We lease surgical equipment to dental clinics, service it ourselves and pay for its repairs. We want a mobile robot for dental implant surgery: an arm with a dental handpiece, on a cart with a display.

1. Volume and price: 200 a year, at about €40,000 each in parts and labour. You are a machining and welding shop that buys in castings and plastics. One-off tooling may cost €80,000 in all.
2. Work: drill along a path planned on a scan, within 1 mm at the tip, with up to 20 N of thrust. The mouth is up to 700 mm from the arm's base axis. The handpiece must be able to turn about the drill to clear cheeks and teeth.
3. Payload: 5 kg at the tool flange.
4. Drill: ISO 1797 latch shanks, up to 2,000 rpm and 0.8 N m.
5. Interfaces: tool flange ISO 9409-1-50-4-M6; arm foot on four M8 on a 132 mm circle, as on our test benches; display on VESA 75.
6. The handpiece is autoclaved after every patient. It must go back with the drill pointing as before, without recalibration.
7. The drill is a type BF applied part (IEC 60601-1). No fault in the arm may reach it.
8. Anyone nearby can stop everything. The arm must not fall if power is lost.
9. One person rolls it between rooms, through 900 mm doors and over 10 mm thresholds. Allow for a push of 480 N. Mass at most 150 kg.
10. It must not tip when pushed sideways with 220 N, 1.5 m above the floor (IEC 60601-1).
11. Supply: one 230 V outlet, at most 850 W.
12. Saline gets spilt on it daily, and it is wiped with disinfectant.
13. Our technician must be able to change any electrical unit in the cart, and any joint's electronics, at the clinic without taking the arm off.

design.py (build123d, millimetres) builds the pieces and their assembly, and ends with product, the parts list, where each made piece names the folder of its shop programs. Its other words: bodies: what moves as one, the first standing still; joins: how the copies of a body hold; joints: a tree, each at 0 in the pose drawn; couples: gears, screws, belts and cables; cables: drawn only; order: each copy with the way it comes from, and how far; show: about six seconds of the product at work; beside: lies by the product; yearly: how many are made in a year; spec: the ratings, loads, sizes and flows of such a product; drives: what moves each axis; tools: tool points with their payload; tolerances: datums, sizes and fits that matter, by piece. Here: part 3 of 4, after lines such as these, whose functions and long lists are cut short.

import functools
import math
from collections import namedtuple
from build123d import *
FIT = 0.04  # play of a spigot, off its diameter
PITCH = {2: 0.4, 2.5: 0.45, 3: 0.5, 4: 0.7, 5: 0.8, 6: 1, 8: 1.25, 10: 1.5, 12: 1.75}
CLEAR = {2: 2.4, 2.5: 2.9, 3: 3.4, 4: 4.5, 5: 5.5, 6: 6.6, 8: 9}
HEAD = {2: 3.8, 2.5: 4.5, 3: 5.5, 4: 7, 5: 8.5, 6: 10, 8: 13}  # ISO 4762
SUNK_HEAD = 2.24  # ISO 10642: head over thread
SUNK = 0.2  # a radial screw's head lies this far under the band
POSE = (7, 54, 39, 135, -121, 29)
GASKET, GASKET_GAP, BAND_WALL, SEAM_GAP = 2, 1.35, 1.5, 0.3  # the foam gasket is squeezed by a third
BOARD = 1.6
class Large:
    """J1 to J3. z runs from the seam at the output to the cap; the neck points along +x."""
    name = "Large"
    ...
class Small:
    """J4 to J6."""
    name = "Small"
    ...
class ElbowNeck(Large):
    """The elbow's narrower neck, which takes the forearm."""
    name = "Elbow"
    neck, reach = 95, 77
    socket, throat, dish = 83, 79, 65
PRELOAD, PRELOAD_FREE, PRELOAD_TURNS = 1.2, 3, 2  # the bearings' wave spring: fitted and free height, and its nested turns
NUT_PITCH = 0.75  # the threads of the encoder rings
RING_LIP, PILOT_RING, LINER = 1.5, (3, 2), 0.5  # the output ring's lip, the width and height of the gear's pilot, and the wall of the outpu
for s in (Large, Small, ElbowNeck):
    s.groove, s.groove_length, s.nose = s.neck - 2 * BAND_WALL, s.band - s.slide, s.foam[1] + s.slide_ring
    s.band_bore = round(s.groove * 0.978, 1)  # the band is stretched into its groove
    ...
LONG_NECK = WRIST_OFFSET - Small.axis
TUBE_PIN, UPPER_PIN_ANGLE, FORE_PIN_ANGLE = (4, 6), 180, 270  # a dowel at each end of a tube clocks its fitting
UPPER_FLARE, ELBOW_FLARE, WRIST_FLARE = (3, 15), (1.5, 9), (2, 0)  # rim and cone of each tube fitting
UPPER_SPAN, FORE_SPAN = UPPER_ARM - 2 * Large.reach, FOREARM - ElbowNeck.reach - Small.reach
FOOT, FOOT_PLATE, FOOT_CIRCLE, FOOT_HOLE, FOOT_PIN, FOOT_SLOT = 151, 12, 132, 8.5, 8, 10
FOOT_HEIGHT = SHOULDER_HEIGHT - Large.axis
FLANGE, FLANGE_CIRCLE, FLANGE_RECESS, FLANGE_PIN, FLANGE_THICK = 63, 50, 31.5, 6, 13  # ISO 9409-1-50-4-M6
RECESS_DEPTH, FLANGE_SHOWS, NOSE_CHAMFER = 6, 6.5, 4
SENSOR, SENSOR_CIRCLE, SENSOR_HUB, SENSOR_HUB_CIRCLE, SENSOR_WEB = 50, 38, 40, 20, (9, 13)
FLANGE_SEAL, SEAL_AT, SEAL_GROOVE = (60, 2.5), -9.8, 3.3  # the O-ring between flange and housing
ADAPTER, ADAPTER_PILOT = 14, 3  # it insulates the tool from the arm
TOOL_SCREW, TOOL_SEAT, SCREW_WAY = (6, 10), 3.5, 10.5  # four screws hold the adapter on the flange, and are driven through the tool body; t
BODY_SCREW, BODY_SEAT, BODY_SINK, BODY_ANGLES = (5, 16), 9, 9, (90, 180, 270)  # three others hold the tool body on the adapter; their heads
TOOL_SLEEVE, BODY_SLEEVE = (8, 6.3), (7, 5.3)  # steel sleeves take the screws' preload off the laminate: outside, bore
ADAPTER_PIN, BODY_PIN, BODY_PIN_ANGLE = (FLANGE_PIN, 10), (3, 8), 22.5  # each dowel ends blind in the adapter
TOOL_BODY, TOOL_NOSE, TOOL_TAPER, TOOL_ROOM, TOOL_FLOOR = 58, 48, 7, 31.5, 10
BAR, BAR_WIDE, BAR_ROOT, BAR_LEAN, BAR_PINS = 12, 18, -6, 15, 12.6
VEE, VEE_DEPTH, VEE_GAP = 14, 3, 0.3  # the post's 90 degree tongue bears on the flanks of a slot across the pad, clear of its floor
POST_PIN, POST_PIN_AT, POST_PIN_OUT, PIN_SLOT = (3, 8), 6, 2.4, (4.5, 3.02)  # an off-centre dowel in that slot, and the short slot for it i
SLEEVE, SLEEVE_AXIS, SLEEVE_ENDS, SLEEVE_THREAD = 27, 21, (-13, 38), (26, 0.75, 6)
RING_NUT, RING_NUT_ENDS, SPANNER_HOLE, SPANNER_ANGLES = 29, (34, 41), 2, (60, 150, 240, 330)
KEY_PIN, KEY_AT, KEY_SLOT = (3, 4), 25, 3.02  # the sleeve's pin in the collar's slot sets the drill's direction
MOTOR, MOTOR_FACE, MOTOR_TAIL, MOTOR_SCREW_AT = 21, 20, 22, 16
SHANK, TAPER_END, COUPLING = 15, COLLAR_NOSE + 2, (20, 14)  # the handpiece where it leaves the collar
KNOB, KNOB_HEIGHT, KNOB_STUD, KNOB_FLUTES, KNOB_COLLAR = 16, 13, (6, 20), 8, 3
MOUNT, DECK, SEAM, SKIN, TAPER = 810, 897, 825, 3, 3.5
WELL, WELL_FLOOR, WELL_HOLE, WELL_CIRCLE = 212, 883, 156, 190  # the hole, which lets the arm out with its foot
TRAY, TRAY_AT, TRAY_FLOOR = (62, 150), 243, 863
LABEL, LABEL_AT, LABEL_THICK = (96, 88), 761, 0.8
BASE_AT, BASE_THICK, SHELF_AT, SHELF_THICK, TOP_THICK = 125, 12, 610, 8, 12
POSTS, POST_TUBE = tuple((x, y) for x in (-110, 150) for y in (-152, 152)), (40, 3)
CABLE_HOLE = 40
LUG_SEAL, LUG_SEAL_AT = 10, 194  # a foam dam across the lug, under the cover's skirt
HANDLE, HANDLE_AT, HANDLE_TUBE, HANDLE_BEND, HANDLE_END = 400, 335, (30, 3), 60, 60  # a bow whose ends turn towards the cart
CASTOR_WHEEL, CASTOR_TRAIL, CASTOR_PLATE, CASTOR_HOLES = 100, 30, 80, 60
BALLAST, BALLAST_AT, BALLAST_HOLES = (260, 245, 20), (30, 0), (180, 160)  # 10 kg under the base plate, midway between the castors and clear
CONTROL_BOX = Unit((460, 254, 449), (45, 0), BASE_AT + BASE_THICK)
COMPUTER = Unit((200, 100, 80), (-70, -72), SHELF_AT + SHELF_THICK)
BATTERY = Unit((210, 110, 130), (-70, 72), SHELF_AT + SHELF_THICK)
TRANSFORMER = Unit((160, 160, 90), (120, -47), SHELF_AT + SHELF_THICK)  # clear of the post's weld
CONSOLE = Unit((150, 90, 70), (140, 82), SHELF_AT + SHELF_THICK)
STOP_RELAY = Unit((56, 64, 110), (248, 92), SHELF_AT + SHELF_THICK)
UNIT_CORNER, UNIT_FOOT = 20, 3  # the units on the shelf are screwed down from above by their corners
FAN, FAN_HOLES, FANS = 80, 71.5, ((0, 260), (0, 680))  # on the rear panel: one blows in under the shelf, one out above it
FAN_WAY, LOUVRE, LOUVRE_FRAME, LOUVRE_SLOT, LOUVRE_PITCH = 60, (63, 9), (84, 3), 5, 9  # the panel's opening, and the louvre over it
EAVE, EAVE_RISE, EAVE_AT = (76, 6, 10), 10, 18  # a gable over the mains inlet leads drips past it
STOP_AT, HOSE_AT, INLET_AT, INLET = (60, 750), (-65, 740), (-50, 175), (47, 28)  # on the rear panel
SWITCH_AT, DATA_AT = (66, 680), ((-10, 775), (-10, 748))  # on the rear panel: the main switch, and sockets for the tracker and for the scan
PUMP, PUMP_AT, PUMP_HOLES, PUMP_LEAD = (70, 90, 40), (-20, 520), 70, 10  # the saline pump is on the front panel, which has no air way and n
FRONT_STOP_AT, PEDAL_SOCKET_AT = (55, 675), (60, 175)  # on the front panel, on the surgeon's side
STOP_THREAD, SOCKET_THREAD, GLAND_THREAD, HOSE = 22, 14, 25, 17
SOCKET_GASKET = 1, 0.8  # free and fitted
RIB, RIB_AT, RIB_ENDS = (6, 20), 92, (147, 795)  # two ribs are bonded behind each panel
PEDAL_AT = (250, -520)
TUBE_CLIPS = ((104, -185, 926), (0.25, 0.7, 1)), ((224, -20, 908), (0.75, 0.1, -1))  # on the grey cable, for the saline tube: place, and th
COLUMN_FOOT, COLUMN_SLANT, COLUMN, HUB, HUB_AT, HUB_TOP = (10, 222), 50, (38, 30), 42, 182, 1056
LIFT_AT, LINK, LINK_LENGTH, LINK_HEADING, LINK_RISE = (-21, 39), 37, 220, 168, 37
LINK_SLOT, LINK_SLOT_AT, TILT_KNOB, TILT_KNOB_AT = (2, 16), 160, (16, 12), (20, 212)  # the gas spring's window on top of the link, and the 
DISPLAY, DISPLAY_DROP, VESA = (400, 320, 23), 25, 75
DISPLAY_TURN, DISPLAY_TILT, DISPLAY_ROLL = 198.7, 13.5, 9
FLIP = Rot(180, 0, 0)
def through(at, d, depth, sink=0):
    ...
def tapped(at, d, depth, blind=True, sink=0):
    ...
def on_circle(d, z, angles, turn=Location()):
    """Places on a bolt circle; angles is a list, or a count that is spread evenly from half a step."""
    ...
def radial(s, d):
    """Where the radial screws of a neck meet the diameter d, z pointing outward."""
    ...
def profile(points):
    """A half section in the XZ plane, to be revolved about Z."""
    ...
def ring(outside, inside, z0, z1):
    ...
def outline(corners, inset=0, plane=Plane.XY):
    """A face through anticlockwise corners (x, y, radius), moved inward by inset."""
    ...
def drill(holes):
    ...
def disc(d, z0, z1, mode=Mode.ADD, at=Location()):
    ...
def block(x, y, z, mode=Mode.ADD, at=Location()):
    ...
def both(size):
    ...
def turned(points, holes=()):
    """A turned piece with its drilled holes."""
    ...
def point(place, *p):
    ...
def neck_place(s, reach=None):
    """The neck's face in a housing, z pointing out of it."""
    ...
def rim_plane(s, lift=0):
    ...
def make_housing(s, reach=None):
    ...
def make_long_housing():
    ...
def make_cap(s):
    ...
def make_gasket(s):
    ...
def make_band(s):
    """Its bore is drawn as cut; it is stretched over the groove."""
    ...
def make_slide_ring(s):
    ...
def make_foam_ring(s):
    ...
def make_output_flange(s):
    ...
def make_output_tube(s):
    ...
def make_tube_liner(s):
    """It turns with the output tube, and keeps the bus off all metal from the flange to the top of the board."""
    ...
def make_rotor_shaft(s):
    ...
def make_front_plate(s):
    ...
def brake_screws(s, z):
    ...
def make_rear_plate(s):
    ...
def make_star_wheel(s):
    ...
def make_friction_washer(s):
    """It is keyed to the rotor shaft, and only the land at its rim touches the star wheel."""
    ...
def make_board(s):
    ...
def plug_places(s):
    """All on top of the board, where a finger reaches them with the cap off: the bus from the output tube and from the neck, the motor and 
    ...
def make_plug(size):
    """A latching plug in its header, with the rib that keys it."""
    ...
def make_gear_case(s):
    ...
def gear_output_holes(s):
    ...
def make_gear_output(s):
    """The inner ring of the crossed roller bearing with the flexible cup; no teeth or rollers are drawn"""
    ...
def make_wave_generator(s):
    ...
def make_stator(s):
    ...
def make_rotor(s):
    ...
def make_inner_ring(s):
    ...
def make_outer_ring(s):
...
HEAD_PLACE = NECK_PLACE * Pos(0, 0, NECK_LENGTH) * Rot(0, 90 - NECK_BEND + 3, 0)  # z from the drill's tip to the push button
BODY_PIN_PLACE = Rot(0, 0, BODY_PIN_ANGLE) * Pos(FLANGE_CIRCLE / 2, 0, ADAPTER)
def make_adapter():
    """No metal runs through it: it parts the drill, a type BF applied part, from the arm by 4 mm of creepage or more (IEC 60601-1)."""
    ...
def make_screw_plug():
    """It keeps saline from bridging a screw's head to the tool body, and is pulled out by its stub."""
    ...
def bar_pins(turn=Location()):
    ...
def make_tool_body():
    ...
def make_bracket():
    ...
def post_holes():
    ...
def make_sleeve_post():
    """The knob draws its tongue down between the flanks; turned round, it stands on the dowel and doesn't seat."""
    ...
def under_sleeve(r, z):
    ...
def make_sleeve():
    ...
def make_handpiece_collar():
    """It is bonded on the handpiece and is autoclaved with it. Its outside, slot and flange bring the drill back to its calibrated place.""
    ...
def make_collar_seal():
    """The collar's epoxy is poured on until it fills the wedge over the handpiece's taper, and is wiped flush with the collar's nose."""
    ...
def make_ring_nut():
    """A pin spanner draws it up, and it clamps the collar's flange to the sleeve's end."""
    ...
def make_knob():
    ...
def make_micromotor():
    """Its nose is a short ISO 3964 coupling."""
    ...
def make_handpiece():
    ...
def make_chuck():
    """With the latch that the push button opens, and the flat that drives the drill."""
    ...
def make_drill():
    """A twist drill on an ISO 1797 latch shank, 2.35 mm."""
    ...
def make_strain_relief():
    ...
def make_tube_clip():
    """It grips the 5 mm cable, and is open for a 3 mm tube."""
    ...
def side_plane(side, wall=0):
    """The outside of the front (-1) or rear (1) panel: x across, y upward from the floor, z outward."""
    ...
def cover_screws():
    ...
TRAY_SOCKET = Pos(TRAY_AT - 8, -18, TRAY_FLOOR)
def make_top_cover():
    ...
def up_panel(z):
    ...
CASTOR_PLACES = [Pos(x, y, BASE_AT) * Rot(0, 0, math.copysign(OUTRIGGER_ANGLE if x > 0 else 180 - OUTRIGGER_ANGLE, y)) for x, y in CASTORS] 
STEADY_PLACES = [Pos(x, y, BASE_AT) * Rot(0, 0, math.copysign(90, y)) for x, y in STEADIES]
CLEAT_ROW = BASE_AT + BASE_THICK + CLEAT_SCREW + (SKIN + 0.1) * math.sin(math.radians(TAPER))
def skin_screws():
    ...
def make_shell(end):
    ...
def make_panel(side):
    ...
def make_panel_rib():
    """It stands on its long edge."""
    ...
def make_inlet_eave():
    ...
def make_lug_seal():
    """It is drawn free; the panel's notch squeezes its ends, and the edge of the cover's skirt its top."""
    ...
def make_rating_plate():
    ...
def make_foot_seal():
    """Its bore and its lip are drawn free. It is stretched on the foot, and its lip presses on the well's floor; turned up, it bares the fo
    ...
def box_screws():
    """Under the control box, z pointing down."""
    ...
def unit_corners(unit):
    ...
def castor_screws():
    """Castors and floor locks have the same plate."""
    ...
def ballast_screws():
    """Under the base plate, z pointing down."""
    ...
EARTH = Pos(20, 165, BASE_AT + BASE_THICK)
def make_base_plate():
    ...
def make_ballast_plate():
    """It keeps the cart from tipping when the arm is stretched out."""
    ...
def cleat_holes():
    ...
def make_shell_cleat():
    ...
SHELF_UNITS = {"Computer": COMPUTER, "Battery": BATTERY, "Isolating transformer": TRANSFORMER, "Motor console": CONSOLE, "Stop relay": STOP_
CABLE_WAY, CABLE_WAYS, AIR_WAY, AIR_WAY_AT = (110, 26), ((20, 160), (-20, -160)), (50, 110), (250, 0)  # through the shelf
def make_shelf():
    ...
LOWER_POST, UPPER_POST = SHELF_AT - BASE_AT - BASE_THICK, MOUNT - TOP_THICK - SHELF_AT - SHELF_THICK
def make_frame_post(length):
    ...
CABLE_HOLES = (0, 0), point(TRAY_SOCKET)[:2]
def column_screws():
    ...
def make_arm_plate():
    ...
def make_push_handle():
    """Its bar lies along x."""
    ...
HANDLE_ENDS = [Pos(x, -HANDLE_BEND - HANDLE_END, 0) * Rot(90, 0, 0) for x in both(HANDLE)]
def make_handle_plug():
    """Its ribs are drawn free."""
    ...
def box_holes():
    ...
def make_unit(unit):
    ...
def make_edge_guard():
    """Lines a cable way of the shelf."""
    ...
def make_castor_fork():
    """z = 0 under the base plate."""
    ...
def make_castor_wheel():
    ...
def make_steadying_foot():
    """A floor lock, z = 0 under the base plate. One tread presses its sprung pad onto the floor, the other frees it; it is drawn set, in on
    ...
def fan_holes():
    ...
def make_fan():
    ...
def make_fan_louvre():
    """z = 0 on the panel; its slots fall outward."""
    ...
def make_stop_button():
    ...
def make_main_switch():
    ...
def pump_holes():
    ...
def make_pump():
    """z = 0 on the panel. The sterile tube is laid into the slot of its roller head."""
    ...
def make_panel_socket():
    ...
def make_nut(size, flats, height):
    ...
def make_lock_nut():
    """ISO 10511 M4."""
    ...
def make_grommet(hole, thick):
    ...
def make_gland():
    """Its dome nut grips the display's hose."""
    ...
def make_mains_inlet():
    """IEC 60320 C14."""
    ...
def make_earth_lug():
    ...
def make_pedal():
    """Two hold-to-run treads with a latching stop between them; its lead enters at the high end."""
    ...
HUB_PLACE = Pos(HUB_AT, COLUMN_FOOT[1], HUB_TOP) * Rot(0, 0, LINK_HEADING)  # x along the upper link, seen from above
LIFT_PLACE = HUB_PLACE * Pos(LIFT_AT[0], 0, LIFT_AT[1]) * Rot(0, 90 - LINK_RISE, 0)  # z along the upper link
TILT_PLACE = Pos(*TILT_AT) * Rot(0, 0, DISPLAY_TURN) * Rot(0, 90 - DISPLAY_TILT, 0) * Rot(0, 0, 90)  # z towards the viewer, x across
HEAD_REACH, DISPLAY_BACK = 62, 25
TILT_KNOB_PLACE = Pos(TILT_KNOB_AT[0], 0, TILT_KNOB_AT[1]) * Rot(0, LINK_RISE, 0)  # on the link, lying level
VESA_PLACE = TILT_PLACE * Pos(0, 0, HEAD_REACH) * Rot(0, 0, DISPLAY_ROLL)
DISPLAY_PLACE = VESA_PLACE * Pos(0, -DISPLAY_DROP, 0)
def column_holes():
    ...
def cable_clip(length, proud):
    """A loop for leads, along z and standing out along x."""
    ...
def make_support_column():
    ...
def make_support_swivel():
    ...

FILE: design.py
def make_support_link():
    """With its gas spring inside; the head follows it with no parallel link"""
    across, end = Rot(90, 0, 0), LINK_LENGTH
    with BuildPart() as part:
        revolve(profile([(0, 0), (LINK / 2 - 1, 0), (LINK / 2 - 1, end - 72), (LINK / 2 + 2, end - 70), (LINK / 2 + 2, end - 62), (LINK / 2 - 1, end - 60), (LINK / 2 - 1, end - 48),
                         (LINK / 2 + 4, end - 46), (LINK / 2 + 4, end - 26, 3), (9, end - 20), (9, end - 8), (0, end - 8)]), Axis.Z)
        disc(LINK, -LINK / 2 - 2, LINK / 2 + 2, at=across)
        for z in both(LINK + 4):
            add(turned(ring(LINK - 5, LINK - 6.5, z - 0.8, z + 0.8)).moved(across), mode=Mode.SUBTRACT)  # the seams of the pivot's caps
        add(cable_clip(36, 12).moved(Pos(LINK / 2 - 2, 0, end - 95)))
        block((LINK / 2 - 4, LINK / 2 + 10), both(20), (end - 66, end - 38))  # the boss of the head's clamp screw
        disc(8, 7, 11, Mode.SUBTRACT, Pos(LINK / 2 + 5, 0, end - 56) * Rot(-90, 0, 0))
        block((-LINK, 3 - LINK / 2), both(LINK_SLOT[0]), both(LINK_SLOT[1]), Mode.SUBTRACT, Pos(0, 0, LINK_SLOT_AT))
        disc(10, LINK / 2 - 1, LINK, Mode.SUBTRACT, Pos(0, 0, end - 32) * Rot(0, -90, 0))  # the socket of the head's screw
        disc(12, -24, -6, at=TILT_KNOB_PLACE)
        disc(6.1, -18, 0, Mode.SUBTRACT, TILT_KNOB_PLACE)
        block((-13, LINK), both(14), (-LINK, 32), Mode.SUBTRACT)
        disc(10.1, -16.5, 16.5, Mode.SUBTRACT, across)
        disc(22, -9, 9, at=LIFT_PLACE.inverse() * TILT_PLACE * Rot(0, 90, 0))
    return part.part


def make_tilt_knob():
    r, length = TILT_KNOB[0] / 2, TILT_KNOB[1]
    return turned([(0, -17), (3, -17), (3, -6), (r, -6, 1), (r, length - 6, 1), (0, length - 6)])


def vesa_places(z):
    return [Pos(x, y, z) * FLIP for x in both(VESA) for y in both(VESA)]


def make_support_head():
    back = Rot(0, 0, -DISPLAY_ROLL) * Pos(0, 0, -HEAD_REACH)
    with BuildPart() as part:
        with BuildSketch(Plane.XY.offset(-3)):
            RectangleRounded(VESA + 16, VESA + 16, 8)
        extrude(amount=3)
        block(both(30), both(22), (14, HEAD_REACH - 3), at=back)
        for x in ((-15, -9.1), (9.1, 15)):
            block(x, both(14), (0, 14), at=back)
            disc(14, *x, at=back * Rot(0, 90, 0))
        drill([through(at, CLEAR[4], 3) for at in vesa_places(-3)])
    return part.part


def display_holes():
    return [tapped(Pos(0, DISPLAY_DROP, 0) * at, 4, 8) for at in vesa_places(0)]


def make_display():
    """z = 0 on the back of its case, with the VESA 75 threads above its middle."""
    width, height, thick = DISPLAY
    top, front = height / 2, DISPLAY_BACK + thick
    side = [(-top, front, 2), (-top, DISPLAY_BACK, 3), (-top + 60, 0, 120), (top - 62, 0, 120), (top, DISPLAY_BACK, 3), (top, front, 2)]
    with BuildPart() as part:
        extrude(outline(side, 0, Plane.YZ), width / 2, both=True)
        block(both(width - 36), (-top + 22, top - 52), (front - 1, front), Mode.SUBTRACT)  # the screen
        for x in both(width):
            for k in range(16):
                block(both(6), both(1.6), both(12), Mode.SUBTRACT, Pos(x, top - 78 - 8.5 * k, 11) * Rot(-20, 0, 0))  # vents
        drill(display_holes())
    return part.part


def make_screen():
    width, height, thick = DISPLAY
    with BuildPart() as part:
        block(both(width - 39), (23.5 - height / 2, height / 2 - 53.5), (DISPLAY_BACK + thick - 1, DISPLAY_BACK + thick - 0.2))
    return part.part

# ================================================================ where everything stands
SIZES = (Large, Large, Large, Small, Small, Small)
AXES = ("base", "shoulder", "elbow", "wrist 1", "wrist 2", "wrist 3")
LINKS = ("cart", "shoulder link", "upper arm", "forearm", "wrist 1 link", "wrist 2 link", "tool")
REACH = (Large.reach,) * 3 + (Small.reach, LONG_NECK, Small.reach)


def chain():
    """The frames of the six housings and of their outputs. J1 and J2 ride on their outputs; J3 to J6 hang by their necks."""
    turn, necks = [Rot(0, 0, q) for q in POSE], [neck_place(s, reach) for s, reach in zip(SIZES, REACH)]
    o1 = Pos(0, 0, MOUNT + FOOT_HEIGHT) * Rot(0, 0, 180)
    j1 = o1 * turn[0]
    o2 = j1 * necks[0]
    j2 = o2 * Rot(0, 0, 90) * turn[1]
    j3 = j2 * necks[1] * Pos(0, 0, UPPER_SPAN) * FLIP * necks[2].inverse()
    o3 = j3 * turn[2]
    j4 = o3 * ELBOW_END * Pos(0, 0, FORE_SPAN) * Rot(0, 180, 0) * necks[3].inverse()
    o4 = j4 * turn[3]
    j5 = o4 * necks[4].inverse()
    o5 = j5 * turn[4]
    j6 = o5 * necks[5].inverse()
    return (j1, j2, j3, j4, j5, j6), (o1, o2, o3, o4, o5, j6 * turn[5])


CASES, OUTPUTS = chain()
NECKS = [case * neck_place(s, reach) for case, s, reach in zip(CASES, SIZES, REACH)]
SEAMS = {Large: [*OUTPUTS[:3], NECKS[1], NECKS[2]], ElbowNeck: [OUTPUTS[2] * ELBOW_END], Small: [*OUTPUTS[3:], NECKS[3]]}
TOOL = OUTPUTS[5] * WRIST_SEAM.inverse()
HOLDER = TOOL * SLEEVE_PLACE
HEAD_AT = HOLDER * HEAD_PLACE
FRONT, REAR = side_plane(-1).location, side_plane(1).location
HERE = Location()


def make_screw(size, length, head="cap"):
    """ISO 4762, ISO 10642 (sunk), ISO 7380 (button) or ISO 4026 (set)."""
    r, tip = size / 2, 0.1 * size
    top = {"cap": [(r, 0), (HEAD[size] / 2, 0), (HEAD[size] / 2, size, tip), (0, size)], "sunk": [(r, r - SUNK_HEAD * r), (SUNK_HEAD * r, 0), (0, 0)], "set": [(r, 0), (0, 0)],
           "button": [(r, 0), (1.9 * r, 0), (1.9 * r, 0.16 * r), (1.45 * r, 0.75 * r), (0.8 * r, 1.1 * r), (0, 1.1 * r)]}[head]
    key, floor = (0.8, 0.45 * size) if head == "cap" else (0.5, -0.4 * size) if head == "set" else (0.6, 0.1 * size if head == "button" else -0.4 * size)
    with BuildPart() as part:
        revolve(profile([(0, -length), (r, -length, tip), *top]), Axis.Z)
        with BuildSketch(Plane.XY.offset(floor)):
            RegularPolygon(key * r, 6, major_radius=False)
        extrude(amount=size, mode=Mode.SUBTRACT)
    return part.part


def make_cover_screw():
    """z = 0 under its captive sealing washer."""
    with BuildPart() as part:
        add(make_screw(5, 12, "button").moved(Pos(0, 0, 1)))
        disc(12, 0, 1)
    return part.part


def make_pin(d, length):
    return turned([(0, 0), (d / 2, 0, d / 10), (d / 2, length, d / 10), (0, length)])


def copies(piece, places):
    return [piece.moved(place) for place in places]


def in_joints(s, piece, frames=CASES, spots=(HERE,)):
    """The copies of a piece in the three joints of one size."""
    return copies(piece, [frame * spot for frame, size in zip(frames, SIZES) if size is s for spot in spots])


def radial_screws(s):
    return copies(make_screw(*s.radial, "sunk"), [seam * at for seam in SEAMS[s] for at in radial(s, s.groove - 2 * SUNK)])


def spacers(s, level):
    z = (s.plate_top, s.board_at + BOARD)[level]
    return in_joints(s, make_spacer(s.spacer, s.spacer_flats, s.spacer_length[level], spacer_stud(s, level)), spots=on_circle(s.spacer_circle, z, s.cap_angles))


def spacer_stud(s, level):
    return (s.plate + 2 * s.spacer - 1, 6)[level]


def on_board(s, piece, *plugs):
    return in_joints(s, piece, spots=[Pos(0, 0, s.board_at) * plug_places(s)[plug] for plug in plugs])


def bearing_spots(s):
    return Pos(0, 0, s.gear_seat), Pos(0, 0, s.rear_seat)


def cap_screw(s):
    return s.spacer, 8


def washer_spots(s):
    return Pos(0, 0, s.clutch_seat), Pos(0, 0, s.spring_seat) * FLIP


COVER_SPACERS = [Pos(*point(at)[:2], MOUNT) for at in cover_screws()]
FAN_SCREWS = [REAR * Pos(*at, 0) * hole.at for at in FANS for hole in fan_holes()]
PANEL_SOCKETS, DATA_SOCKETS = [TRAY_SOCKET, FRONT * Pos(*PEDAL_SOCKET_AT, 0)], [REAR * Pos(*at, 0) for at in DATA_AT]
STOPS, MAIN_SWITCH, PUMP_PLACE = [REAR * Pos(*STOP_AT, 0), FRONT * Pos(*FRONT_STOP_AT, 0)], REAR * Pos(*SWITCH_AT, 0), FRONT * Pos(*PUMP_AT, 0)
CLEATS = [at * Pos(0, 0, -SKIN - 0.1) * cleat_holes()[0].at.inverse() for at in skin_screws() if abs(at.position.Z - CLEAT_ROW) < 1]
HANDLE_PLACE, FOOT_SCREWS = Pos(COLUMN_FOOT[0], HANDLE_AT, MOUNT + HANDLE_TUBE[0] / 2), on_circle(FOOT_CIRCLE, MOUNT + FOOT_PLATE, 4)
BEHIND, ON_GASKET = Pos(0, 0, -SKIN) * FLIP, Pos(0, 0, SOCKET_GASKET[1])
RIBS = [side * Plane((x + RIB[0] / 2, up_panel(RIB_ENDS[0]), -SKIN), (0, 1, 0), (-1, 0, 0)).location for side in (FRONT, REAR) for x in both(2 * RIB_AT)]
TUBE_PLACES = {"upper": NECKS[1] * Pos(0, 0, Large.slide + sum(UPPER_FLARE)), "fore": SEAMS[ElbowNeck][0] * Pos(0, 0, Large.slide + sum(ELBOW_FLARE))}
TUBE_PINS = [place * hole.at for kind, place in TUBE_PLACES.items() for hole in tube_holes(kind)]

if __name__ == "__main__":
    small_housing = make_housing(Small)
    assembly = Compound(children=[
        HERE * make_base_plate(),  # Base plate-1
        *copies(make_frame_post(LOWER_POST), [Pos(x, y, BASE_AT + BASE_THICK) for x, y in POSTS]),  # Lower post
        *copies(make_frame_post(UPPER_POST), [Pos(x, y, SHELF_AT + SHELF_THICK) for x, y in POSTS]),  # Upper post
        HERE * make_shelf(),  # Shelf-1
        HERE * make_arm_plate(),  # Arm plate-1
        *copies(make_shell_cleat(), CLEATS),  # Shell cleat
        HANDLE_PLACE * make_push_handle(),  # Push handle-1
        *copies(make_handle_plug(), [HANDLE_PLACE * at for at in HANDLE_ENDS]),  # Handle plug
        Pos(COLUMN_FOOT[0], LUG_SEAL_AT + LUG_SEAL, MOUNT) * Rot(90, 0, 0) * make_lug_seal(),  # Lug seal-1
        *copies(make_castor_fork(), CASTOR_PLACES),  # Castor fork
        *copies(make_castor_wheel(), [at * Pos(CASTOR_TRAIL, 0, CASTOR_WHEEL / 2 - BASE_AT) * Rot(90, 0, 0) for at in CASTOR_PLACES]),  # Castor wheel
        *copies(make_screw(8, 12, "button"), [at * Pos(0, 0, 3) for at in castor_screws()]),  # Castor screw
        *copies(make_steadying_foot(), STEADY_PLACES),  # Steadying foot
        HERE * make_ballast_plate(),  # Ballast plate-1
        *copies(make_screw(8, 30), [at * Pos(0, 0, BALLAST[2]) for at in ballast_screws()]),  # Ballast screw
        HERE * make_unit(CONTROL_BOX),  # Control box-1
        HERE * make_unit(COMPUTER),  # Computer-1
        HERE * make_unit(BATTERY),  # Battery-1
        HERE * make_unit(TRANSFORMER),  # Isolating transformer-1
        HERE * make_unit(CONSOLE),  # Motor console-1
        HERE * make_unit(STOP_RELAY),  # Stop relay-1
        *copies(make_screw(6, 20), [at * Pos(0, 0, BASE_THICK) for at in box_screws()]),  # Control box screw
        *copies(make_screw(6, 10), [at * Pos(0, 0, UNIT_FOOT) for unit in SHELF_UNITS.values() for at in unit_corners(unit)]),  # Unit screw
        *copies(make_edge_guard(), [Pos(x, y, SHELF_AT) for x, y in CABLE_WAYS]),  # Edge guard
        *copies(make_grommet(CABLE_HOLE, TOP_THICK), [Pos(x, y, MOUNT) for x, y in CABLE_HOLES]),  # Plate grommet
        EARTH * turned(ring(10, 5.3, 0, 0.6)),  # Earth lock washer-1
        EARTH * Pos(0, 0, 0.6) * make_earth_lug(),  # Earth lug-1
        EARTH * Pos(0, 0, 1.4) * make_screw(5, 12, "button"),  # Earth screw-1
        HERE * make_top_cover(),  # Top cover-1
        *copies(make_spacer(5, 10, WELL_FLOOR - SKIN - MOUNT, 10), COVER_SPACERS[:4]),  # Well spacer
        *copies(make_spacer(5, 10, TRAY_FLOOR - SKIN - MOUNT, 10), COVER_SPACERS[4:]),  # Tray spacer
        *copies(make_cover_screw(), cover_screws()),  # Cover screw
        Pos(0, 0, WELL_FLOOR) * make_foot_seal(),  # Foot seal-1
        HERE * make_shell(-1),  # Nose shell-1
        HERE * make_shell(1),  # Tail shell-1
        FRONT * Pos(0, 0, -SKIN) * make_panel(-1),  # Front panel-1
        REAR * Pos(0, 0, -SKIN) * make_panel(1),  # Rear panel-1
        *copies(make_panel_rib(), RIBS),  # Panel rib
        *copies(make_screw(4, 10, "button"), skin_screws()),  # Skin screw
        FRONT * Pos(0, LABEL_AT, 0) * make_rating_plate(),  # Rating plate-1
        *copies(make_fan(), [REAR * Pos(*at, -SKIN) for at in FANS]),  # Fan
        *copies(make_fan_louvre(), [REAR * Pos(*at, 0) for at in FANS]),  # Fan louvre
        *copies(make_screw(4, 40, "button"), [at * Pos(0, 0, LOUVRE_FRAME[1]) for at in FAN_SCREWS]),  # Fan screw
        *copies(make_lock_nut(), [at * Pos(0, 0, -25) * BEHIND for at in FAN_SCREWS]),  # Fan nut
        *copies(make_stop_button(), STOPS),  # Emergency stop button
        MAIN_SWITCH * make_main_switch(),  # Main switch-1
        REAR * Pos(*INLET_AT, 0) * make_mains_inlet(),  # Mains inlet-1
        REAR * Pos(INLET_AT[0], INLET_AT[1] + EAVE_AT, 0) * make_inlet_eave(),  # Inlet eave-1
        *copies(make_nut(STOP_THREAD, 27, 5), [at * BEHIND for at in (*STOPS, MAIN_SWITCH)]),  # Stop button nut
        TRAY_SOCKET * ON_GASKET * make_panel_socket(),  # Panel socket-1
        PANEL_SOCKETS[1] * make_panel_socket(),  # Pedal socket-1
        TRAY_SOCKET * Pos(0, 0, SOCKET_GASKET[1] / 2) * turned(ring(SOCKET_THREAD + 4, SOCKET_THREAD + 0.1, *both(SOCKET_GASKET[0]))),  # Socket gasket-1
        *copies(make_panel_socket(), DATA_SOCKETS),  # Data socket
        *copies(make_nut(SOCKET_THREAD, 21, 7), [at * BEHIND for at in PANEL_SOCKETS + DATA_SOCKETS]),  # Socket nut
        PUMP_PLACE * make_pump(),  # Saline pump-1
        *copies(make_screw(4, 10, "button"), [PUMP_PLACE * hole.at * Pos(0, 0, SKIN) for hole in pump_holes()]),  # Pump screw
        *copies(make_tube_clip(), [Plane(p, z_dir=heading).location for p, heading in TUBE_CLIPS]),  # Tube clip
        REAR * Pos(*HOSE_AT, 0) * make_gland(),  # Hose gland-1
        REAR * Pos(*HOSE_AT, 0) * BEHIND * make_nut(GLAND_THREAD, 32, 6),  # Gland nut-1
        Pos(*PEDAL_AT, 0) * make_pedal(),  # Pedal-1
        HERE * make_support_column(),  # Support column-1
        *copies(make_screw(8, 25), [at * Pos(0, 0, TOP_THICK) for at in column_screws()]),  # Column screw
        HUB_PLACE * make_support_swivel(),  # Support swivel-1
        LIFT_PLACE * make_support_link(),  # Support link-1
        LIFT_PLACE * TILT_KNOB_PLACE * make_tilt_knob(),  # Tilt knob-1
        VESA_PLACE * make_support_head(),  # Support head-1
        DISPLAY_PLACE * make_display(),  # Display-1
        DISPLAY_PLACE * make_screen(),  # Screen-1
        *copies(make_screw(4, 10, "button"), [VESA_PLACE * at for at in vesa_places(-3)]),  # Display screw

        Pos(0, 0, MOUNT) * make_foot(),  # Foot-1
        *copies(make_pin(FOOT_PIN, 2 * FOOT_PIN), on_circle(FOOT_CIRCLE, MOUNT - FOOT_PIN, (0, 180))),  # Foot pin
        *copies(make_screw(8, 20), FOOT_SCREWS),  # Foot screw
        *in_joints(Large, make_housing(Large)),  # Large housing
        *copies(small_housing, (CASES[3], CASES[5])),  # Small housing
        CASES[4] * make_long_housing(),  # Long housing-1
        *copies(make_fitting("upper"), SEAMS[Large][3:]),  # Upper tube fitting
        TUBE_PLACES["upper"] * make_tube("upper"),  # Upper tube-1
        OUTPUTS[2] * make_elbow(),  # Elbow-1
        SEAMS[ElbowNeck][0] * make_fitting("elbow"),  # Elbow fitting-1
        TUBE_PLACES["fore"] * make_tube("fore"),  # Forearm tube-1
        *copies(make_pin(*TUBE_PIN), [at * Pos(0, 0, -0.1 - TUBE_PIN[1]) for at in TUBE_PINS]),  # Tube pin
        NECKS[3] * make_fitting("wrist"),  # Wrist fitting-1
        *copies(make_band(ElbowNeck), SEAMS[ElbowNeck]),  # Elbow band
        *radial_screws(ElbowNeck),  # Elbow seam screw

        *in_joints(Large, make_cap(Large)),  # Large cap
        *in_joints(Large, make_gasket(Large), spots=[rim_plane(Large, (GASKET_GAP - GASKET) / 2).location]),  # Large cap gasket
        *in_joints(Large, make_screw(*cap_screw(Large)), spots=on_circle(Large.spacer_circle, Large.cap_seat + Large.cap_wall, Large.cap_angles)),  # Large cap screw
        *copies(make_band(Large), SEAMS[Large]),  # Large band
        *radial_screws(Large),  # Large seam screw
        *in_joints(Large, make_foam_ring(Large), OUTPUTS, [Pos(0, 0, (Large.foam[1] - Large.foam[0]) / 2)]),  # Large foam ring
        *in_joints(Large, make_slide_ring(Large), OUTPUTS, [Pos(0, 0, Large.foam[1])]),  # Large slide ring
        *in_joints(Large, make_output_flange(Large), OUTPUTS),  # Large output flange
        *in_joints(Large, make_output_tube(Large), OUTPUTS),  # Large output tube
        *in_joints(Large, make_screw(*Large.out_screw), OUTPUTS, on_circle(Large.out_circle, Large.gear_face - Large.web, Large.out_count, FLIP)),  # Large output screw
        *in_joints(Large, make_gear_case(Large)),  # Large gear case
        *in_joints(Large, make_gear_output(Large), OUTPUTS),  # Large flexspline
        *in_joints(Large, make_wave_generator(Large)),  # Large wave generator
        *in_joints(Large, make_screw(*Large.gear_screw), spots=on_circle(Large.gear_circle, Large.gear_flange, Large.gear_count, FLIP)),  # Large gear screw
        *in_joints(Large, make_front_plate(Large)),  # Large front bearing plate
        *in_joints(Large, make_lip_seal(Large.bearing[0], *Large.seal), spots=[Pos(0, 0, Large.gear_back + 0.5)]),  # Large shaft seal
        *in_joints(Large, make_lip_seal(*Large.inner_seal), OUTPUTS, [Pos(0, 0, Large.pilot_top) * FLIP]),  # Large inner seal
        *in_joints(Large, make_tube_liner(Large), OUTPUTS),  # Large tube liner
        *in_joints(Large, make_inner_ring(Large), spots=bearing_spots(Large)),  # Large bearing inner ring
        *in_joints(Large, make_outer_ring(Large), spots=bearing_spots(Large)),  # Large bearing outer ring
        *in_joints(Large, make_preload_spring(Large)),  # Large preload spring
        *in_joints(Large, make_stator(Large)),  # Large stator
        *in_joints(Large, make_rotor(Large)),  # Large rotor
        *in_joints(Large, make_rotor_shaft(Large)),  # Large rotor shaft
        *in_joints(Large, make_tube_bush(Large)),  # Large tube bush
        *in_joints(Large, make_rear_plate(Large)),  # Large rear bearing plate
        *in_joints(Large, make_star_wheel(Large), spots=[Pos(0, 0, Large.star_at)]),  # Large brake star wheel
        *in_joints(Large, make_friction_washer(Large), spots=washer_spots(Large)),  # Large friction washer
        *in_joints(Large, make_clutch_spring(Large)),  # Large clutch spring
        *in_joints(Large, make_lead_bush(Large), spots=on_circle(2 * Large.lead_hole[0], 0, [Large.lead_angle])),  # Large lead bush
        *in_joints(Large, make_brake_solenoid(Large)),  # Large brake solenoid
        *in_joints(Large, make_brake_pin(Large)),  # Large brake pin
        *in_joints(Large, make_screw(*Large.brake_screw), spots=brake_screws(Large, Large.plate_top + Large.brake_foot[2])),  # Large solenoid screw
        *in_joints(Large, make_motor_encoder(Large)),  # Large motor encoder ring
        *in_joints(Large, make_output_encoder(Large), OUTPUTS),  # Large output encoder ring
        *spacers(Large, 0),  # Large board spacer
        *spacers(Large, 1),  # Large cap spacer
        *in_joints(Large, make_board(Large), spots=[Pos(0, 0, Large.board_at)]),  # Large drive board
        *on_board(Large, make_plug(Large.bus_plug), "tube", "neck"),  # Large bus plug
        *on_board(Large, make_plug(Large.motor_plug), "motor"),  # Large motor plug
        *on_board(Large, make_plug(Large.brake_plug), "brake"),  # Large brake plug

        *in_joints(Small, make_cap(Small)),  # Small cap
        *in_joints(Small, make_gasket(Small), spots=[rim_plane(Small, (GASKET_GAP - GASKET) / 2).location]),  # Small cap gasket
        *in_joints(Small, make_screw(*cap_screw(Small)), spots=on_circle(Small.spacer_circle, Small.cap_seat + Small.cap_wall, Small.cap_angles)),  # Small cap screw
        *copies(make_band(Small), SEAMS[Small]),  # Small band
        *radial_screws(Small),  # Small seam screw
        *in_joints(Small, make_foam_ring(Small), OUTPUTS, [Pos(0, 0, (Small.foam[1] - Small.foam[0]) / 2)]),  # Small foam ring
        *in_joints(Small, make_slide_ring(Small), OUTPUTS, [Pos(0, 0, Small.foam[1])]),  # Small slide ring
        *in_joints(Small, make_output_flange(Small), OUTPUTS),  # Small output flange
        *in_joints(Small, make_output_tube(Small), OUTPUTS),  # Small output tube
        *in_joints(Small, make_screw(*Small.out_screw), OUTPUTS, on_circle(Small.out_circle, Small.gear_face - Small.web, Small.out_count, FLIP)),  # Small output screw
        *in_joints(Small, make_gear_case(Small)),  # Small gear case
        *in_joints(Small, make_gear_output(Small), OUTPUTS),  # Small flexspline
        *in_joints(Small, make_wave_generator(Small)),  # Small wave generator
        *in_joints(Small, make_screw(*Small.gear_screw), spots=on_circle(Small.gear_circle, Small.gear_flange, Small.gear_count, FLIP)),  # Small gear screw
        *in_joints(Small, make_front_plate(Small)),  # Small front bearing plate
        *in_joints(Small, make_lip_seal(Small.bearing[0], *Small.seal), spots=[Pos(0, 0, Small.gear_back + 0.5)]),  # Small shaft seal
        *in_joints(Small, make_lip_seal(*Small.inner_seal), OUTPUTS, [Pos(0, 0, Small.pilot_top) * FLIP]),  # Small inner seal
        *in_joints(Small, make_tube_liner(Small), OUTPUTS),  # Small tube liner
        *in_joints(Small, make_inner_ring(Small), spots=bearing_spots(Small)),  # Small bearing inner ring
        *in_joints(Small, make_outer_ring(Small), spots=bearing_spots(Small)),  # Small bearing outer ring
        *in_joints(Small, make_preload_spring(Small)),  # Small preload spring
        *in_joints(Small, make_stator(Small)),  # Small stator
        *in_joints(Small, make_rotor(Small)),  # Small rotor
        *in_joints(Small, make_rotor_shaft(Small)),  # Small rotor shaft
        *in_joints(Small, make_tube_bush(Small)),  # Small tube bush
        *in_joints(Small, make_rear_plate(Small)),  # Small rear bearing plate
        *in_joints(Small, make_star_wheel(Small), spots=[Pos(0, 0, Small.star_at)]),  # Small brake star wheel
        *in_joints(Small, make_friction_washer(Small), spots=washer_spots(Small)),  # Small friction washer
        *in_joints(Small, make_clutch_spring(Small)),  # Small clutch spring
        *in_joints(Small, make_lead_bush(Small), spots=on_circle(2 * Small.lead_hole[0], 0, [Small.lead_angle])),  # Small lead bush
        *in_joints(Small, make_brake_solenoid(Small)),  # Small brake solenoid
        *in_joints(Small, make_brake_pin(Small)),  # Small brake pin
        *in_joints(Small, make_screw(*Small.brake_screw), spots=brake_screws(Small, Small.plate_top + Small.brake_foot[2])),  # Small solenoid screw
        *in_joints(Small, make_motor_encoder(Small)),  # Small motor encoder ring
        *in_joints(Small, make_output_encoder(Small), OUTPUTS),  # Small output encoder ring
        *spacers(Small, 0),  # Small board spacer
        *spacers(Small, 1),  # Small cap spacer
        *in_joints(Small, make_board(Small), spots=[Pos(0, 0, Small.board_at)]),  # Small drive board
        *on_board(Small, make_plug(Small.bus_plug), "tube", "neck"),  # Small bus plug
        *on_board(Small, make_plug(Small.motor_plug), "motor"),  # Small motor plug
        *on_board(Small, make_plug(Small.brake_plug), "brake"),  # Small brake plug

        TOOL * make_sensor_housing(),  # Sensor housing-1
        TOOL * make_force_sensor(),  # Force sensor-1
        TOOL * make_tool_flange(),  # Tool flange-1
        TOOL * Pos(0, 0, SEAL_AT) * make_flange_seal(),  # Flange seal-1
        *copies(make_screw(4, 10, "sunk"), [TOOL * at for at in sensor_screws()]),  # Sensor screw
        *copies(make_screw(4, 12, "sunk"), [TOOL * at for at in on_circle(SENSOR_HUB_CIRCLE, -RECESS_DEPTH, 6)]),  # Flange screw
        TOOL * socket_place(Small.body / 2) * make_tool_socket(),  # Tool socket-1
        TOOL * make_adapter(),  # Adapter plate-1
        TOOL * Pos(FLANGE_CIRCLE / 2, 0, -ADAPTER_PIN[1] / 2) * make_pin(*ADAPTER_PIN),  # Adapter pin-1
        TOOL * BODY_PIN_PLACE * Pos(0, 0, -BODY_PIN[1] / 2) * make_pin(*BODY_PIN),  # Body pin-1
        *copies(turned(ring(*TOOL_SLEEVE, 0, TOOL_SEAT)), [TOOL * at for at in on_circle(FLANGE_CIRCLE, 0, 4)]),  # Tool screw sleeve
        *copies(turned(ring(*BODY_SLEEVE, 0, ADAPTER - BODY_SEAT)), [TOOL * at for at in on_circle(FLANGE_CIRCLE, BODY_SEAT, BODY_ANGLES)]),  # Body screw sleeve
        *copies(make_screw(*BODY_SCREW), [TOOL * at for at in on_circle(FLANGE_CIRCLE, BODY_SEAT, BODY_ANGLES, FLIP)]),  # Body screw
        TOOL * make_tool_body(),  # Tool body-1
        *copies(make_screw(*TOOL_SCREW), [TOOL * at for at in on_circle(FLANGE_CIRCLE, TOOL_SEAT, 4)]),  # Tool screw
        *copies(make_screw_plug(), [TOOL * at for at in on_circle(FLANGE_CIRCLE, 0, 4)]),  # Screw plug
        TOOL * make_bracket(),  # Bracket-1
        *copies(make_pin(3, 12), [TOOL * at * Pos(0, 0, -7) for at in bar_pins()]),  # Bracket pin
        TOOL * Pos(BAR_ROOT, 0, TOOL_BODY - TOOL_FLOOR) * FLIP * make_screw(5, 18),  # Bracket screw-1
        TOOL * PAD_PLACE * make_sleeve_post(),  # Sleeve post-1
        TOOL * PAD_PLACE * Pos(0, POST_PIN_AT, POST_PIN_OUT - VEE_DEPTH - POST_PIN[1]) * make_pin(*POST_PIN),  # Post pin-1
        TOOL * PAD_PLACE * Pos(0, 0, -BAR) * make_knob(),  # Knob-1
        HOLDER * make_sleeve(),  # Clamp sleeve-1
        HOLDER * under_sleeve((MOTOR - FIT) / 2 + 3, MOTOR_SCREW_AT) * make_screw(3, 3, "set"),  # Motor set screw-1
        HOLDER * under_sleeve(COUPLING[0] / 2 + 0.2, KEY_AT) * make_pin(*KEY_PIN),  # Key pin-1
        HOLDER * make_handpiece_collar(),  # Handpiece collar-1
        HOLDER * make_collar_seal(),  # Collar seal-1
        HOLDER * make_ring_nut(),  # Ring nut-1
        HOLDER * make_micromotor(),  # Micromotor-1
        HOLDER * make_strain_relief(),  # Strain relief-1
        HOLDER * make_handpiece(),  # Handpiece-1
        HEAD_AT * make_chuck(),  # Chuck-1
        HEAD_AT * make_drill(),  # Implant drill-1
    ])


# ================================================================ the product
def named(piece, *numbers):
    return [f"{piece}-{n}" for n in numbers or (1,)]

def all_of(piece, count, start=0):
    return named(piece, *range(start + 1, start + count + 1))


def of(i, piece, count=1):
    """The copies of a piece in joint i."""
    return all_of(f"{SIZES[i].name} {piece}", count, i % 3 * count)


def one(i, piece):
    return of(i, piece)[0]


def seam(s, k):
    """The screws and the band of a seam."""
    return all_of(f"{s.name} seam screw", s.radial_count, k * s.radial_count), f"{s.name} band-{k + 1}"


def made(folder, material, finish, **more):
    return {"folder": folder, "material": material, "finish": finish, **more}


def bought(name, finish, material, grams, **more):
    return {"bought": name, "finish": finish, "material": material, "grams": grams, **more}


def thread(male, d, start, end, pitch=None):
    return {"male": male, "d": d, "pitch": pitch or PITCH[d], "from": start, "to": end}


def threads(holes):
    return [thread(False, h.tap, point(h.at), point(h.at, 0, 0, -h.depth)) for h in holes if h.tap]


def spacer_entry(size, length, stud):
    return bought(f"hexagon spacer M{size} x {length}, male-female, stud {stud}", "zinc steel", "steel", round(0.022 * size ** 2 * length, 1),
                  threads=[thread(True, size, (0, 0, 0), (0, 0, -stud)), thread(False, size, (0, 0, length), (0, 0, length - 3 * size))])


def screw(standard, size, length):
    return {"bought": f"{standard} M{size}x{length}"}


GREY, BLUE, WHITE, BRIGHT, STEEL = "#7b7b79 paint", "#a8cbec plastic", "#f1f0ec plastic", "aluminium", "stainless steel"
ALLOY, CASTING, LAMINATE = "aluminium 6061-T6", "aluminium A356", "phenolic laminate"
HOUSINGS = [*all_of("Large housing", 3), "Small housing-1", "Long housing-1", "Small housing-2"]
SUPPORT = "display arm with gas spring and friction joints, VESA 75, 3 to 8 kg"
IMPLANT_MOTOR = "brushless dental motor 24 V 120 W with Hall sensor encoder, and its 20:1 contra-angle handpiece, 0.8 N m"
CASTOR = "swivel castor 100 mm with total lock, 110 kg"
DISPLAY_NAME = "17 inch medical touch display, 12 V 30 W"


def joint_pieces(s):
    folder = lambda name: f"{s.name.lower()}_{name}"
    pieces = {
        "housing": made(folder("housing"), CASTING, GREY),
        "cap": made(folder("cap"), "ASA", BLUE),  # PC-ASA
        "cap gasket": made(folder("cap_gasket"), "foam", "black rubber"), "foam ring": made(folder("foam_ring"), "foam", "black rubber"),  # closed-cell EPDM
        "band": made(folder("band"), "rubber EPDM", "black rubber"),
        "slide ring": made(folder("slide_ring"), "acetal (POM)", "grey plastic"),
        "output flange": made(folder("output_flange"), ALLOY, BRIGHT),
        "output tube": made(folder("output_tube"), "stainless steel 304", STEEL, threads=[thread(True, s.tube[0], (0, 0, s.shaft_top + 0.5), (0, 0, s.tube_end), NUT_PITCH)]),
        "front bearing plate": made(folder("front_plate"), ALLOY, BRIGHT),
        "rear bearing plate": made(folder("rear_plate"), ALLOY, BRIGHT),
        "rotor shaft": made(folder("rotor_shaft"), "alloy steel 42CrMo4", "steel", threads=[thread(True, s.shaft_end, (0, 0, nut_at(s) - 0.5), (0, 0, s.shaft_top), NUT_PITCH)]),
        "brake star wheel": made(folder("star_wheel"), "steel C45", "blackened steel"),
        "friction washer": made(folder("friction_washer"), "phosphor bronze", "bronze"),
        "drive board": made(folder("drive_board"), "FR4", "green plastic"),
        "cap screw": bought("sealing socket screw M{} x {}, O-ring under its head".format(*cap_screw(s)), STEEL, "stainless steel", round(s.spacer ** 2 / 11, 1),
                            threads=[thread(True, s.spacer, (0, 0, 0), (0, 0, -cap_screw(s)[1]))]),
        "seam screw": screw("ISO10642", *s.radial), "output screw": screw("ISO4762", *s.out_screw),
        "gear screw": screw("ISO4762", *s.gear_screw), "solenoid screw": screw("ISO4762", *s.brake_screw),
        "gear case": bought(s.gear_name, "steel", "steel", s.gear_grams[0]),
        "flexspline": bought(s.gear_name, "steel", "steel", s.gear_grams[1], threads=threads(gear_output_holes(s))),
        "wave generator": bought(s.gear_name, "steel", "steel", s.gear_grams[2]),
        "stator": bought(s.motor_name, "copper", "steel", s.stator_grams), "rotor": bought(s.motor_name, "blackened steel", "steel", s.rotor_grams),
        "bearing inner ring": {"bought": f"BEARING {s.bearing_name}"}, "bearing outer ring": {"bought": f"BEARING {s.bearing_name}"},
        "shaft seal": bought(f"rotary shaft seal {s.bearing[0]} x {s.seal[0]} x {s.seal[1]}, NBR", "black rubber", "rubber NBR", 2),
        "inner seal": bought("rotary shaft seal {} x {} x {}, NBR".format(*s.inner_seal), "black rubber", "rubber NBR", round(s.inner_seal[1] ** 2 / 500, 1)),
        "tube liner": bought(f"flanged insulating sleeve {s.tube[0] - 2 * s.tube[1]:g} x {LINER}, PEEK", "light grey plastic", "PEEK", round((s.tube[0] - 2 * s.tube[1]) * s.board_at / 510, 1)),
        "preload spring": bought(f"nested wave spring for a {s.bearing[1]} mm bearing, 17-7PH, {PRELOAD_TURNS} turns of {s.preload_strip} mm strip with {s.preload_waves} waves, "
                                 f"free height {PRELOAD_FREE}, {s.preload_force} N at {PRELOAD}", "steel", "spring steel", round(s.bearing[1] * s.ring * s.preload_strip * PRELOAD_TURNS / 48, 1)),
        "clutch spring": bought(f"disc spring {s.clutch[0]} x {s.shaft_end + 0.3} x {s.clutch[1]}, free height {s.clutch[2]}", "steel", "spring steel", round(s.clutch[0] ** 2 * s.clutch[1] / 265, 1)),
        "tube bush": bought(f"dry sleeve bearing for high speed, filled PEEK, {s.tube[0]} x {s.shaft_bore} x 6", "grey plastic", "PEEK", 0.4),
        "lead bush": bought(f"grommet for a {s.lead_hole[1]} mm hole", "black rubber", "silicone", round(s.lead_hole[1] / 70, 2)),
        "brake solenoid": bought(s.brake_name, "zinc steel", "steel", round(s.coil ** 3 / 110)), "brake pin": bought(s.brake_name, "steel", "steel", round(s.pin ** 3 / 55, 1)),
        "motor encoder ring": bought(f"absolute reflective optical code ring {s.encoder} mm, 17 bit, on a threaded hub of non-magnetic stainless steel, thread lock", STEEL, "stainless steel", round(s.encoder ** 3 / 800),
                                     threads=[thread(False, s.shaft_end, (0, 0, nut_at(s)), (0, 0, s.shaft_top), NUT_PITCH)]),
        "output encoder ring": bought(f"absolute magnetic encoder ring {s.inner_encoder} mm, two poles, on a threaded hub, thread lock", "black plastic", "steel", round(s.inner_encoder ** 2 / 90),
                                      threads=[thread(False, s.tube[0], (0, 0, s.shaft_top + 1), (0, 0, s.tube_end), NUT_PITCH)]),
        "board spacer": spacer_entry(s.spacer, s.spacer_length[0], spacer_stud(s, 0)), "cap spacer": spacer_entry(s.spacer, s.spacer_length[1], spacer_stud(s, 1)),
        "bus plug": bought(f"keyed latching plug with header, 48 V {s.bus_amps} A and RS-485", "black plastic", "PA6", 2),
        "motor plug": bought(f"keyed latching plug with header, three phases, {s.bus_amps} A", "white plastic", "PA6", 1.5),
        "brake plug": bought("keyed plug with header, two poles, 2 A", "white plastic", "PA6", 0.3)}
    return {f"{s.name} {name}": entry for name, entry in pieces.items()}


PIECES = {
    "Base plate": made("base_plate", "mild steel S235", "light grey paint"), "Lower post": made("lower_post", "mild steel S235", "light grey paint"),
    "Upper post": made("upper_post", "mild steel S235", "light grey paint"),
    "Shelf": made("shelf", "mild steel S235", "light grey paint"), "Arm plate": made("arm_plate", "mild steel S235", "light grey paint"),
    "Ballast plate": made("ballast_plate", "mild steel S235", "light grey paint"),
    "Shell cleat": made("shell_cleat", "mild steel S235", "light grey paint"), "Push handle": made("push_handle", "mild steel S235", "light grey paint"),
    "Handle plug": bought("ribbed end plug for {} x {} tube".format(*HANDLE_TUBE), "light grey rubber", "TPE", 10),
    "Lug seal": made("lug_seal", "foam", "black rubber"),  # closed-cell EPDM
    "Foot seal": made("foot_seal", "silicone", "light grey rubber"), "Inlet eave": made("inlet_eave", "ABS V0", WHITE),
    "Top cover": made("top_cover", "ABS V0", WHITE), "Nose shell": made("nose_shell", "ABS V0", WHITE), "Tail shell": made("tail_shell", "ABS V0", WHITE),
    "Front panel": made("front_panel", "ABS V0", WHITE), "Rear panel": made("rear_panel", "ABS V0", WHITE), "Panel rib": made("panel_rib", "ABS V0", WHITE),
    "Rating plate": made("rating_plate", "aluminium 5052-H32", "#93a3b8 paint"),
    "Castor fork": bought(CASTOR, "zinc steel", "steel", 520), "Castor wheel": bought(CASTOR, "grey rubber", "TPU", 230),
    "Steadying foot": bought(f"pedal floor lock for {BASE_AT} mm castor height, 60 mm rubber pad", "zinc steel", "steel", 1100),
    "Control box": bought("robot control box, 100 to 240 V in, 48 V 12 A out (limit adjustable), with safety board, two 24 V safety outputs, contactors and braking resistor", "grey paint", "steel", 12000, threads=threads(box_holes())),
    "Stop relay": bought("two-channel safety relay with force-guided contacts, coils 24 V, two poles 230 V 6 A", "yellow plastic", "PA6", 300),
    "Saline pump": bought("peristaltic pump 24 V 10 W, 100 ml/min, for single-use tube sets", "light grey plastic", "ABS", 450, threads=threads(pump_holes())), "Pump screw": screw("ISO7380", 4, 10),
    "Tube clip": bought("clip for a 3 mm irrigation tube on a 5 mm cable", STEEL, "stainless steel", 0.8),
    "Main switch": bought("lit main switch 22 mm, two contacts, 24 V 3 A", "black plastic", "PA6", 45, threads=[thread(True, STOP_THREAD, (0, 0, 0), (0, 0, -12), 1)]),
    "Data socket": bought("push-pull data socket 14 mm with dust cap, Ethernet with 48 V 0.3 A", "chrome", "brass", 22, threads=[thread(True, SOCKET_THREAD, (0, 0, 0), (0, 0, -12), 1)]),
    "Socket gasket": bought("flat seal 14 x 18 x 1, EPDM", "black rubber", "rubber EPDM", 0.1),
    "Computer": bought("fanless navigation computer 230 V 90 W, with 12 V output and a network switch that powers the tracker", "black paint", "aluminium", 2400),
    "Battery": bought("backup power unit 230 V 1000 VA, battery 24 V 7 Ah with fuse, protection and thermistor, remote on/off that opens both poles of its output", "black paint", "steel", 6500),
    "Isolating transformer": bought("medical isolating transformer 230 V 1000 VA with thermal fuse", "grey paint", "steel", 9000),
    "Motor console": bought("implant motor driver 230 V 150 W, 24 V three-phase output isolated to type BF, with pump output and pedal input", "white paint", "aluminium", 1200),
    "Fan": bought("fan 80 x 25, 12 V 2 W, with filter", "black plastic", "PBT-GF30", 80), "Fan nut": {"bought": "ISO10511 M4"},
    "Fan louvre": bought("drip-proof louvred cover for an 80 mm fan", "light grey plastic", "ABS", 25),
    "Edge guard": bought("edge protector strip for 8 mm plate, 255 long", "black rubber", "rubber EPDM", 8), "Plate grommet": bought(f"grommet for a {CABLE_HOLE} mm hole in 12 mm plate", "black rubber", "rubber EPDM", 6),
    "Emergency stop button": bought("emergency stop button 22 mm, two NC contacts, 24 V 3 A", "red plastic", "PA6", 45, threads=[thread(True, STOP_THREAD, (0, 0, 0), (0, 0, -12), 1)]),
    "Stop button nut": bought("ring nut M22 x 1", "black plastic", "PA6", 1.5, threads=[thread(False, STOP_THREAD, (0, 0, 0), (0, 0, 5), 1)]),
    "Socket nut": {"bought": f"ISO4035 M{SOCKET_THREAD}x1"},
    "Hose gland": bought("cable gland M25 x 1.5 for 11 to 17 mm", "black plastic", "PA6", 14, threads=[thread(True, GLAND_THREAD, (0, 0, 0), (0, 0, -11), 1.5)]),
    "Gland nut": bought("lock nut M25 x 1.5", "black plastic", "PA6", 3, threads=[thread(False, GLAND_THREAD, (0, 0, 0), (0, 0, 6), 1.5)]),
    "Mains inlet": bought("snap-in mains inlet IEC 60320 C14 with two-pole switch and two T 6.3 A fuses, 250 V 10 A", "black plastic", "PA6", 45),
    **{name: bought(f"watertight push-pull panel socket 14 mm with its plug, keying {key}, IP68, 24 V 8 A", "chrome", "brass", 22, threads=[thread(True, SOCKET_THREAD, (0, 0, 0), (0, 0, -12), 1)])
       for name, key in (("Panel socket", "G"), ("Pedal socket", "B"))},  # the motor's plug and the pedal's each go into their own socket only (IEC 60601-1)
    "Pedal": bought("twin hold-to-run foot pedal with a two-channel emergency stop, IPX8, 24 V 1 A", "dark grey plastic", "ABS", 900),
    "Support column": bought(SUPPORT, "white paint", "aluminium", 700, threads=threads(column_holes())), "Support swivel": bought(SUPPORT, "white paint", "aluminium", 110),
    "Support link": bought(SUPPORT, "white paint", "aluminium", 520), "Support head": bought(SUPPORT, "white paint", "aluminium", 130), "Tilt knob": bought(SUPPORT, "black plastic", "PA6", 4),
    "Display": bought(DISPLAY_NAME, WHITE, "ABS", 3300, threads=threads(display_holes())), "Screen": bought(DISPLAY_NAME, "black plastic", "glass", 200),
    "Well spacer": spacer_entry(5, WELL_FLOOR - SKIN - MOUNT, 10), "Tray spacer": spacer_entry(5, TRAY_FLOOR - SKIN - MOUNT, 10),
    "Castor screw": screw("ISO7380", 8, 12), "Ballast screw": screw("ISO4762", 8, 30), "Control box screw": screw("ISO4762", 6, 20), "Unit screw": screw("ISO4762", 6, 10), "Earth screw": screw("ISO7380", 5, 12),
    "Earth lug": bought("crimped ring terminal M5, 1.5 mm2", "zinc steel", "copper", 1), "Earth lock washer": bought("toothed lock washer DIN 6798 M5", "zinc steel", "spring steel", 0.2),
    "Cover screw": bought("button head sealing screw M5 x 12 with a captive bonded washer", STEEL, "stainless steel", 3, threads=[thread(True, 5, (0, 0, 0), (0, 0, -11))]),
    "Skin screw": screw("ISO7380", 4, 10), "Fan screw": screw("ISO7380", 4, 40), "Display screw": screw("ISO7380", 4, 10),
    "Column screw": screw("ISO4762", 8, 25), "Foot screw": screw("ISO4762", 8, 20), "Foot pin": {"bought": f"ISO2338 {FOOT_PIN}x{2 * FOOT_PIN}"},
    "Foot": made("foot", ALLOY, BRIGHT), "Long housing": made("long_housing", CASTING, GREY), "Elbow": made("elbow", CASTING, GREY),
    "Upper tube": made("upper_tube", ALLOY, BRIGHT), "Forearm tube": made("forearm_tube", ALLOY, BRIGHT), "Tube pin": {"bought": "ISO2338 {}x{}".format(*TUBE_PIN)},
    "Upper tube fitting": made("upper_fitting", ALLOY, BRIGHT), "Elbow fitting": made("elbow_fitting", ALLOY, BRIGHT), "Wrist fitting": made("wrist_fitting", ALLOY, BRIGHT),
    "Elbow band": made("elbow_band", "rubber EPDM", "black rubber"), "Elbow seam screw": screw("ISO10642", *ElbowNeck.radial),
    **joint_pieces(Large), **joint_pieces(Small),
    "Sensor housing": made("sensor_housing", ALLOY, BRIGHT), "Tool flange": made("tool_flange", ALLOY, BRIGHT), "Flange seal": {"bought": "ORING {}x{}".format(*FLANGE_SEAL)},
    "Force sensor": bought("six-axis force and torque sensor 100 N 10 N m, with its tool board, 48 V RS-485", BRIGHT, "aluminium", 95, threads=threads(sensor_holes())),
    "Sensor screw": screw("ISO10642", 4, 10), "Flange screw": screw("ISO10642", 4, 12),
    "Tool socket": bought("M8 eight-pin tool socket 24 V 1 A with dust cap", "chrome", "brass", 7, threads=[thread(True, 8, (0, 0, 0), (0, 0, -8))]),
    "Adapter plate": made("adapter", LAMINATE, "#dcdad6 plastic"),
    "Body pin": {"bought": "ISO2338 {}x{}".format(*BODY_PIN)}, "Body screw": screw("ISO4762", *BODY_SCREW),
    "Tool screw sleeve": bought("spacer sleeve {} x {} x {}".format(*TOOL_SLEEVE, TOOL_SEAT), STEEL, "stainless steel", 0.5),
    "Body screw sleeve": bought("spacer sleeve {} x {} x {}".format(*BODY_SLEEVE, ADAPTER - BODY_SEAT), STEEL, "stainless steel", 0.7),
    "Screw plug": bought(f"silicone pull plug for a {SCREW_WAY} mm hole", "light grey rubber", "silicone", 4),
    "Tool body": made("tool_body", ALLOY, BRIGHT), "Bracket": made("bracket", ALLOY, BRIGHT),
    "Adapter pin": {"bought": "ISO2338 {}x{}".format(*ADAPTER_PIN)}, "Bracket pin": {"bought": "ISO2338 3x12"}, "Tool screw": screw("ISO4762", *TOOL_SCREW), "Bracket screw": screw("ISO4762", 5, 18),
    "Sleeve post": made("sleeve_post", "stainless steel 304", STEEL, threads=threads(post_holes())),
    "Clamp sleeve": made("sleeve", "stainless steel 304", STEEL, threads=[thread(True, SLEEVE_THREAD[0], (0, 0, RING_NUT_ENDS[0] - 0.5), (0, 0, SLEEVE_ENDS[1]), SLEEVE_THREAD[1])]),
    "Handpiece collar": made("handpiece_collar", "stainless steel 303", STEEL), "Collar seal": bought("autoclavable medical epoxy resin, poured", "dark grey plastic", "resin", 0.7),
    "Ring nut": made("ring_nut", "stainless steel 303", STEEL, threads=[thread(False, SLEEVE_THREAD[0], (0, 0, RING_NUT_ENDS[0]), (0, 0, SLEEVE_ENDS[1]), SLEEVE_THREAD[1])]),
    "Knob": made("knob", "stainless steel 303", STEEL, threads=[thread(True, KNOB_STUD[0], (0, 0, 2), (0, 0, KNOB_STUD[1]))]),
    "Motor set screw": screw("ISO4026", 3, 3), "Post pin": {"bought": "ISO2338 {}x{}".format(*POST_PIN)}, "Key pin": {"bought": "ISO2338 {}x{}".format(*KEY_PIN)},
    "Micromotor": bought(IMPLANT_MOTOR, STEEL, "stainless steel", 110), "Handpiece": bought(IMPLANT_MOTOR, STEEL, "stainless steel", 65), "Chuck": bought(IMPLANT_MOTOR, STEEL, "stainless steel", 1),
    "Strain relief": bought(IMPLANT_MOTOR, "light grey rubber", "silicone", 5),
    "Implant drill": bought("implant twist drill 2 mm, ISO 1797 latch shank", STEEL, "stainless steel", 1)}

# Each plug is drawn in one with its header, and only the header is soldered
# The joints have no hard stops: the controller keeps them in range, and keeps the arm off the cart and off itself. The display is set by hand and isn't sensed: the controller
#   keeps the arm out of the space behind the deck in which the display moves, and stops on contact elsewhere.
BODIES = {link: [] for link in LINKS}
JOINTS, COUPLES, DRIVES, JOINS = [], [], [], []
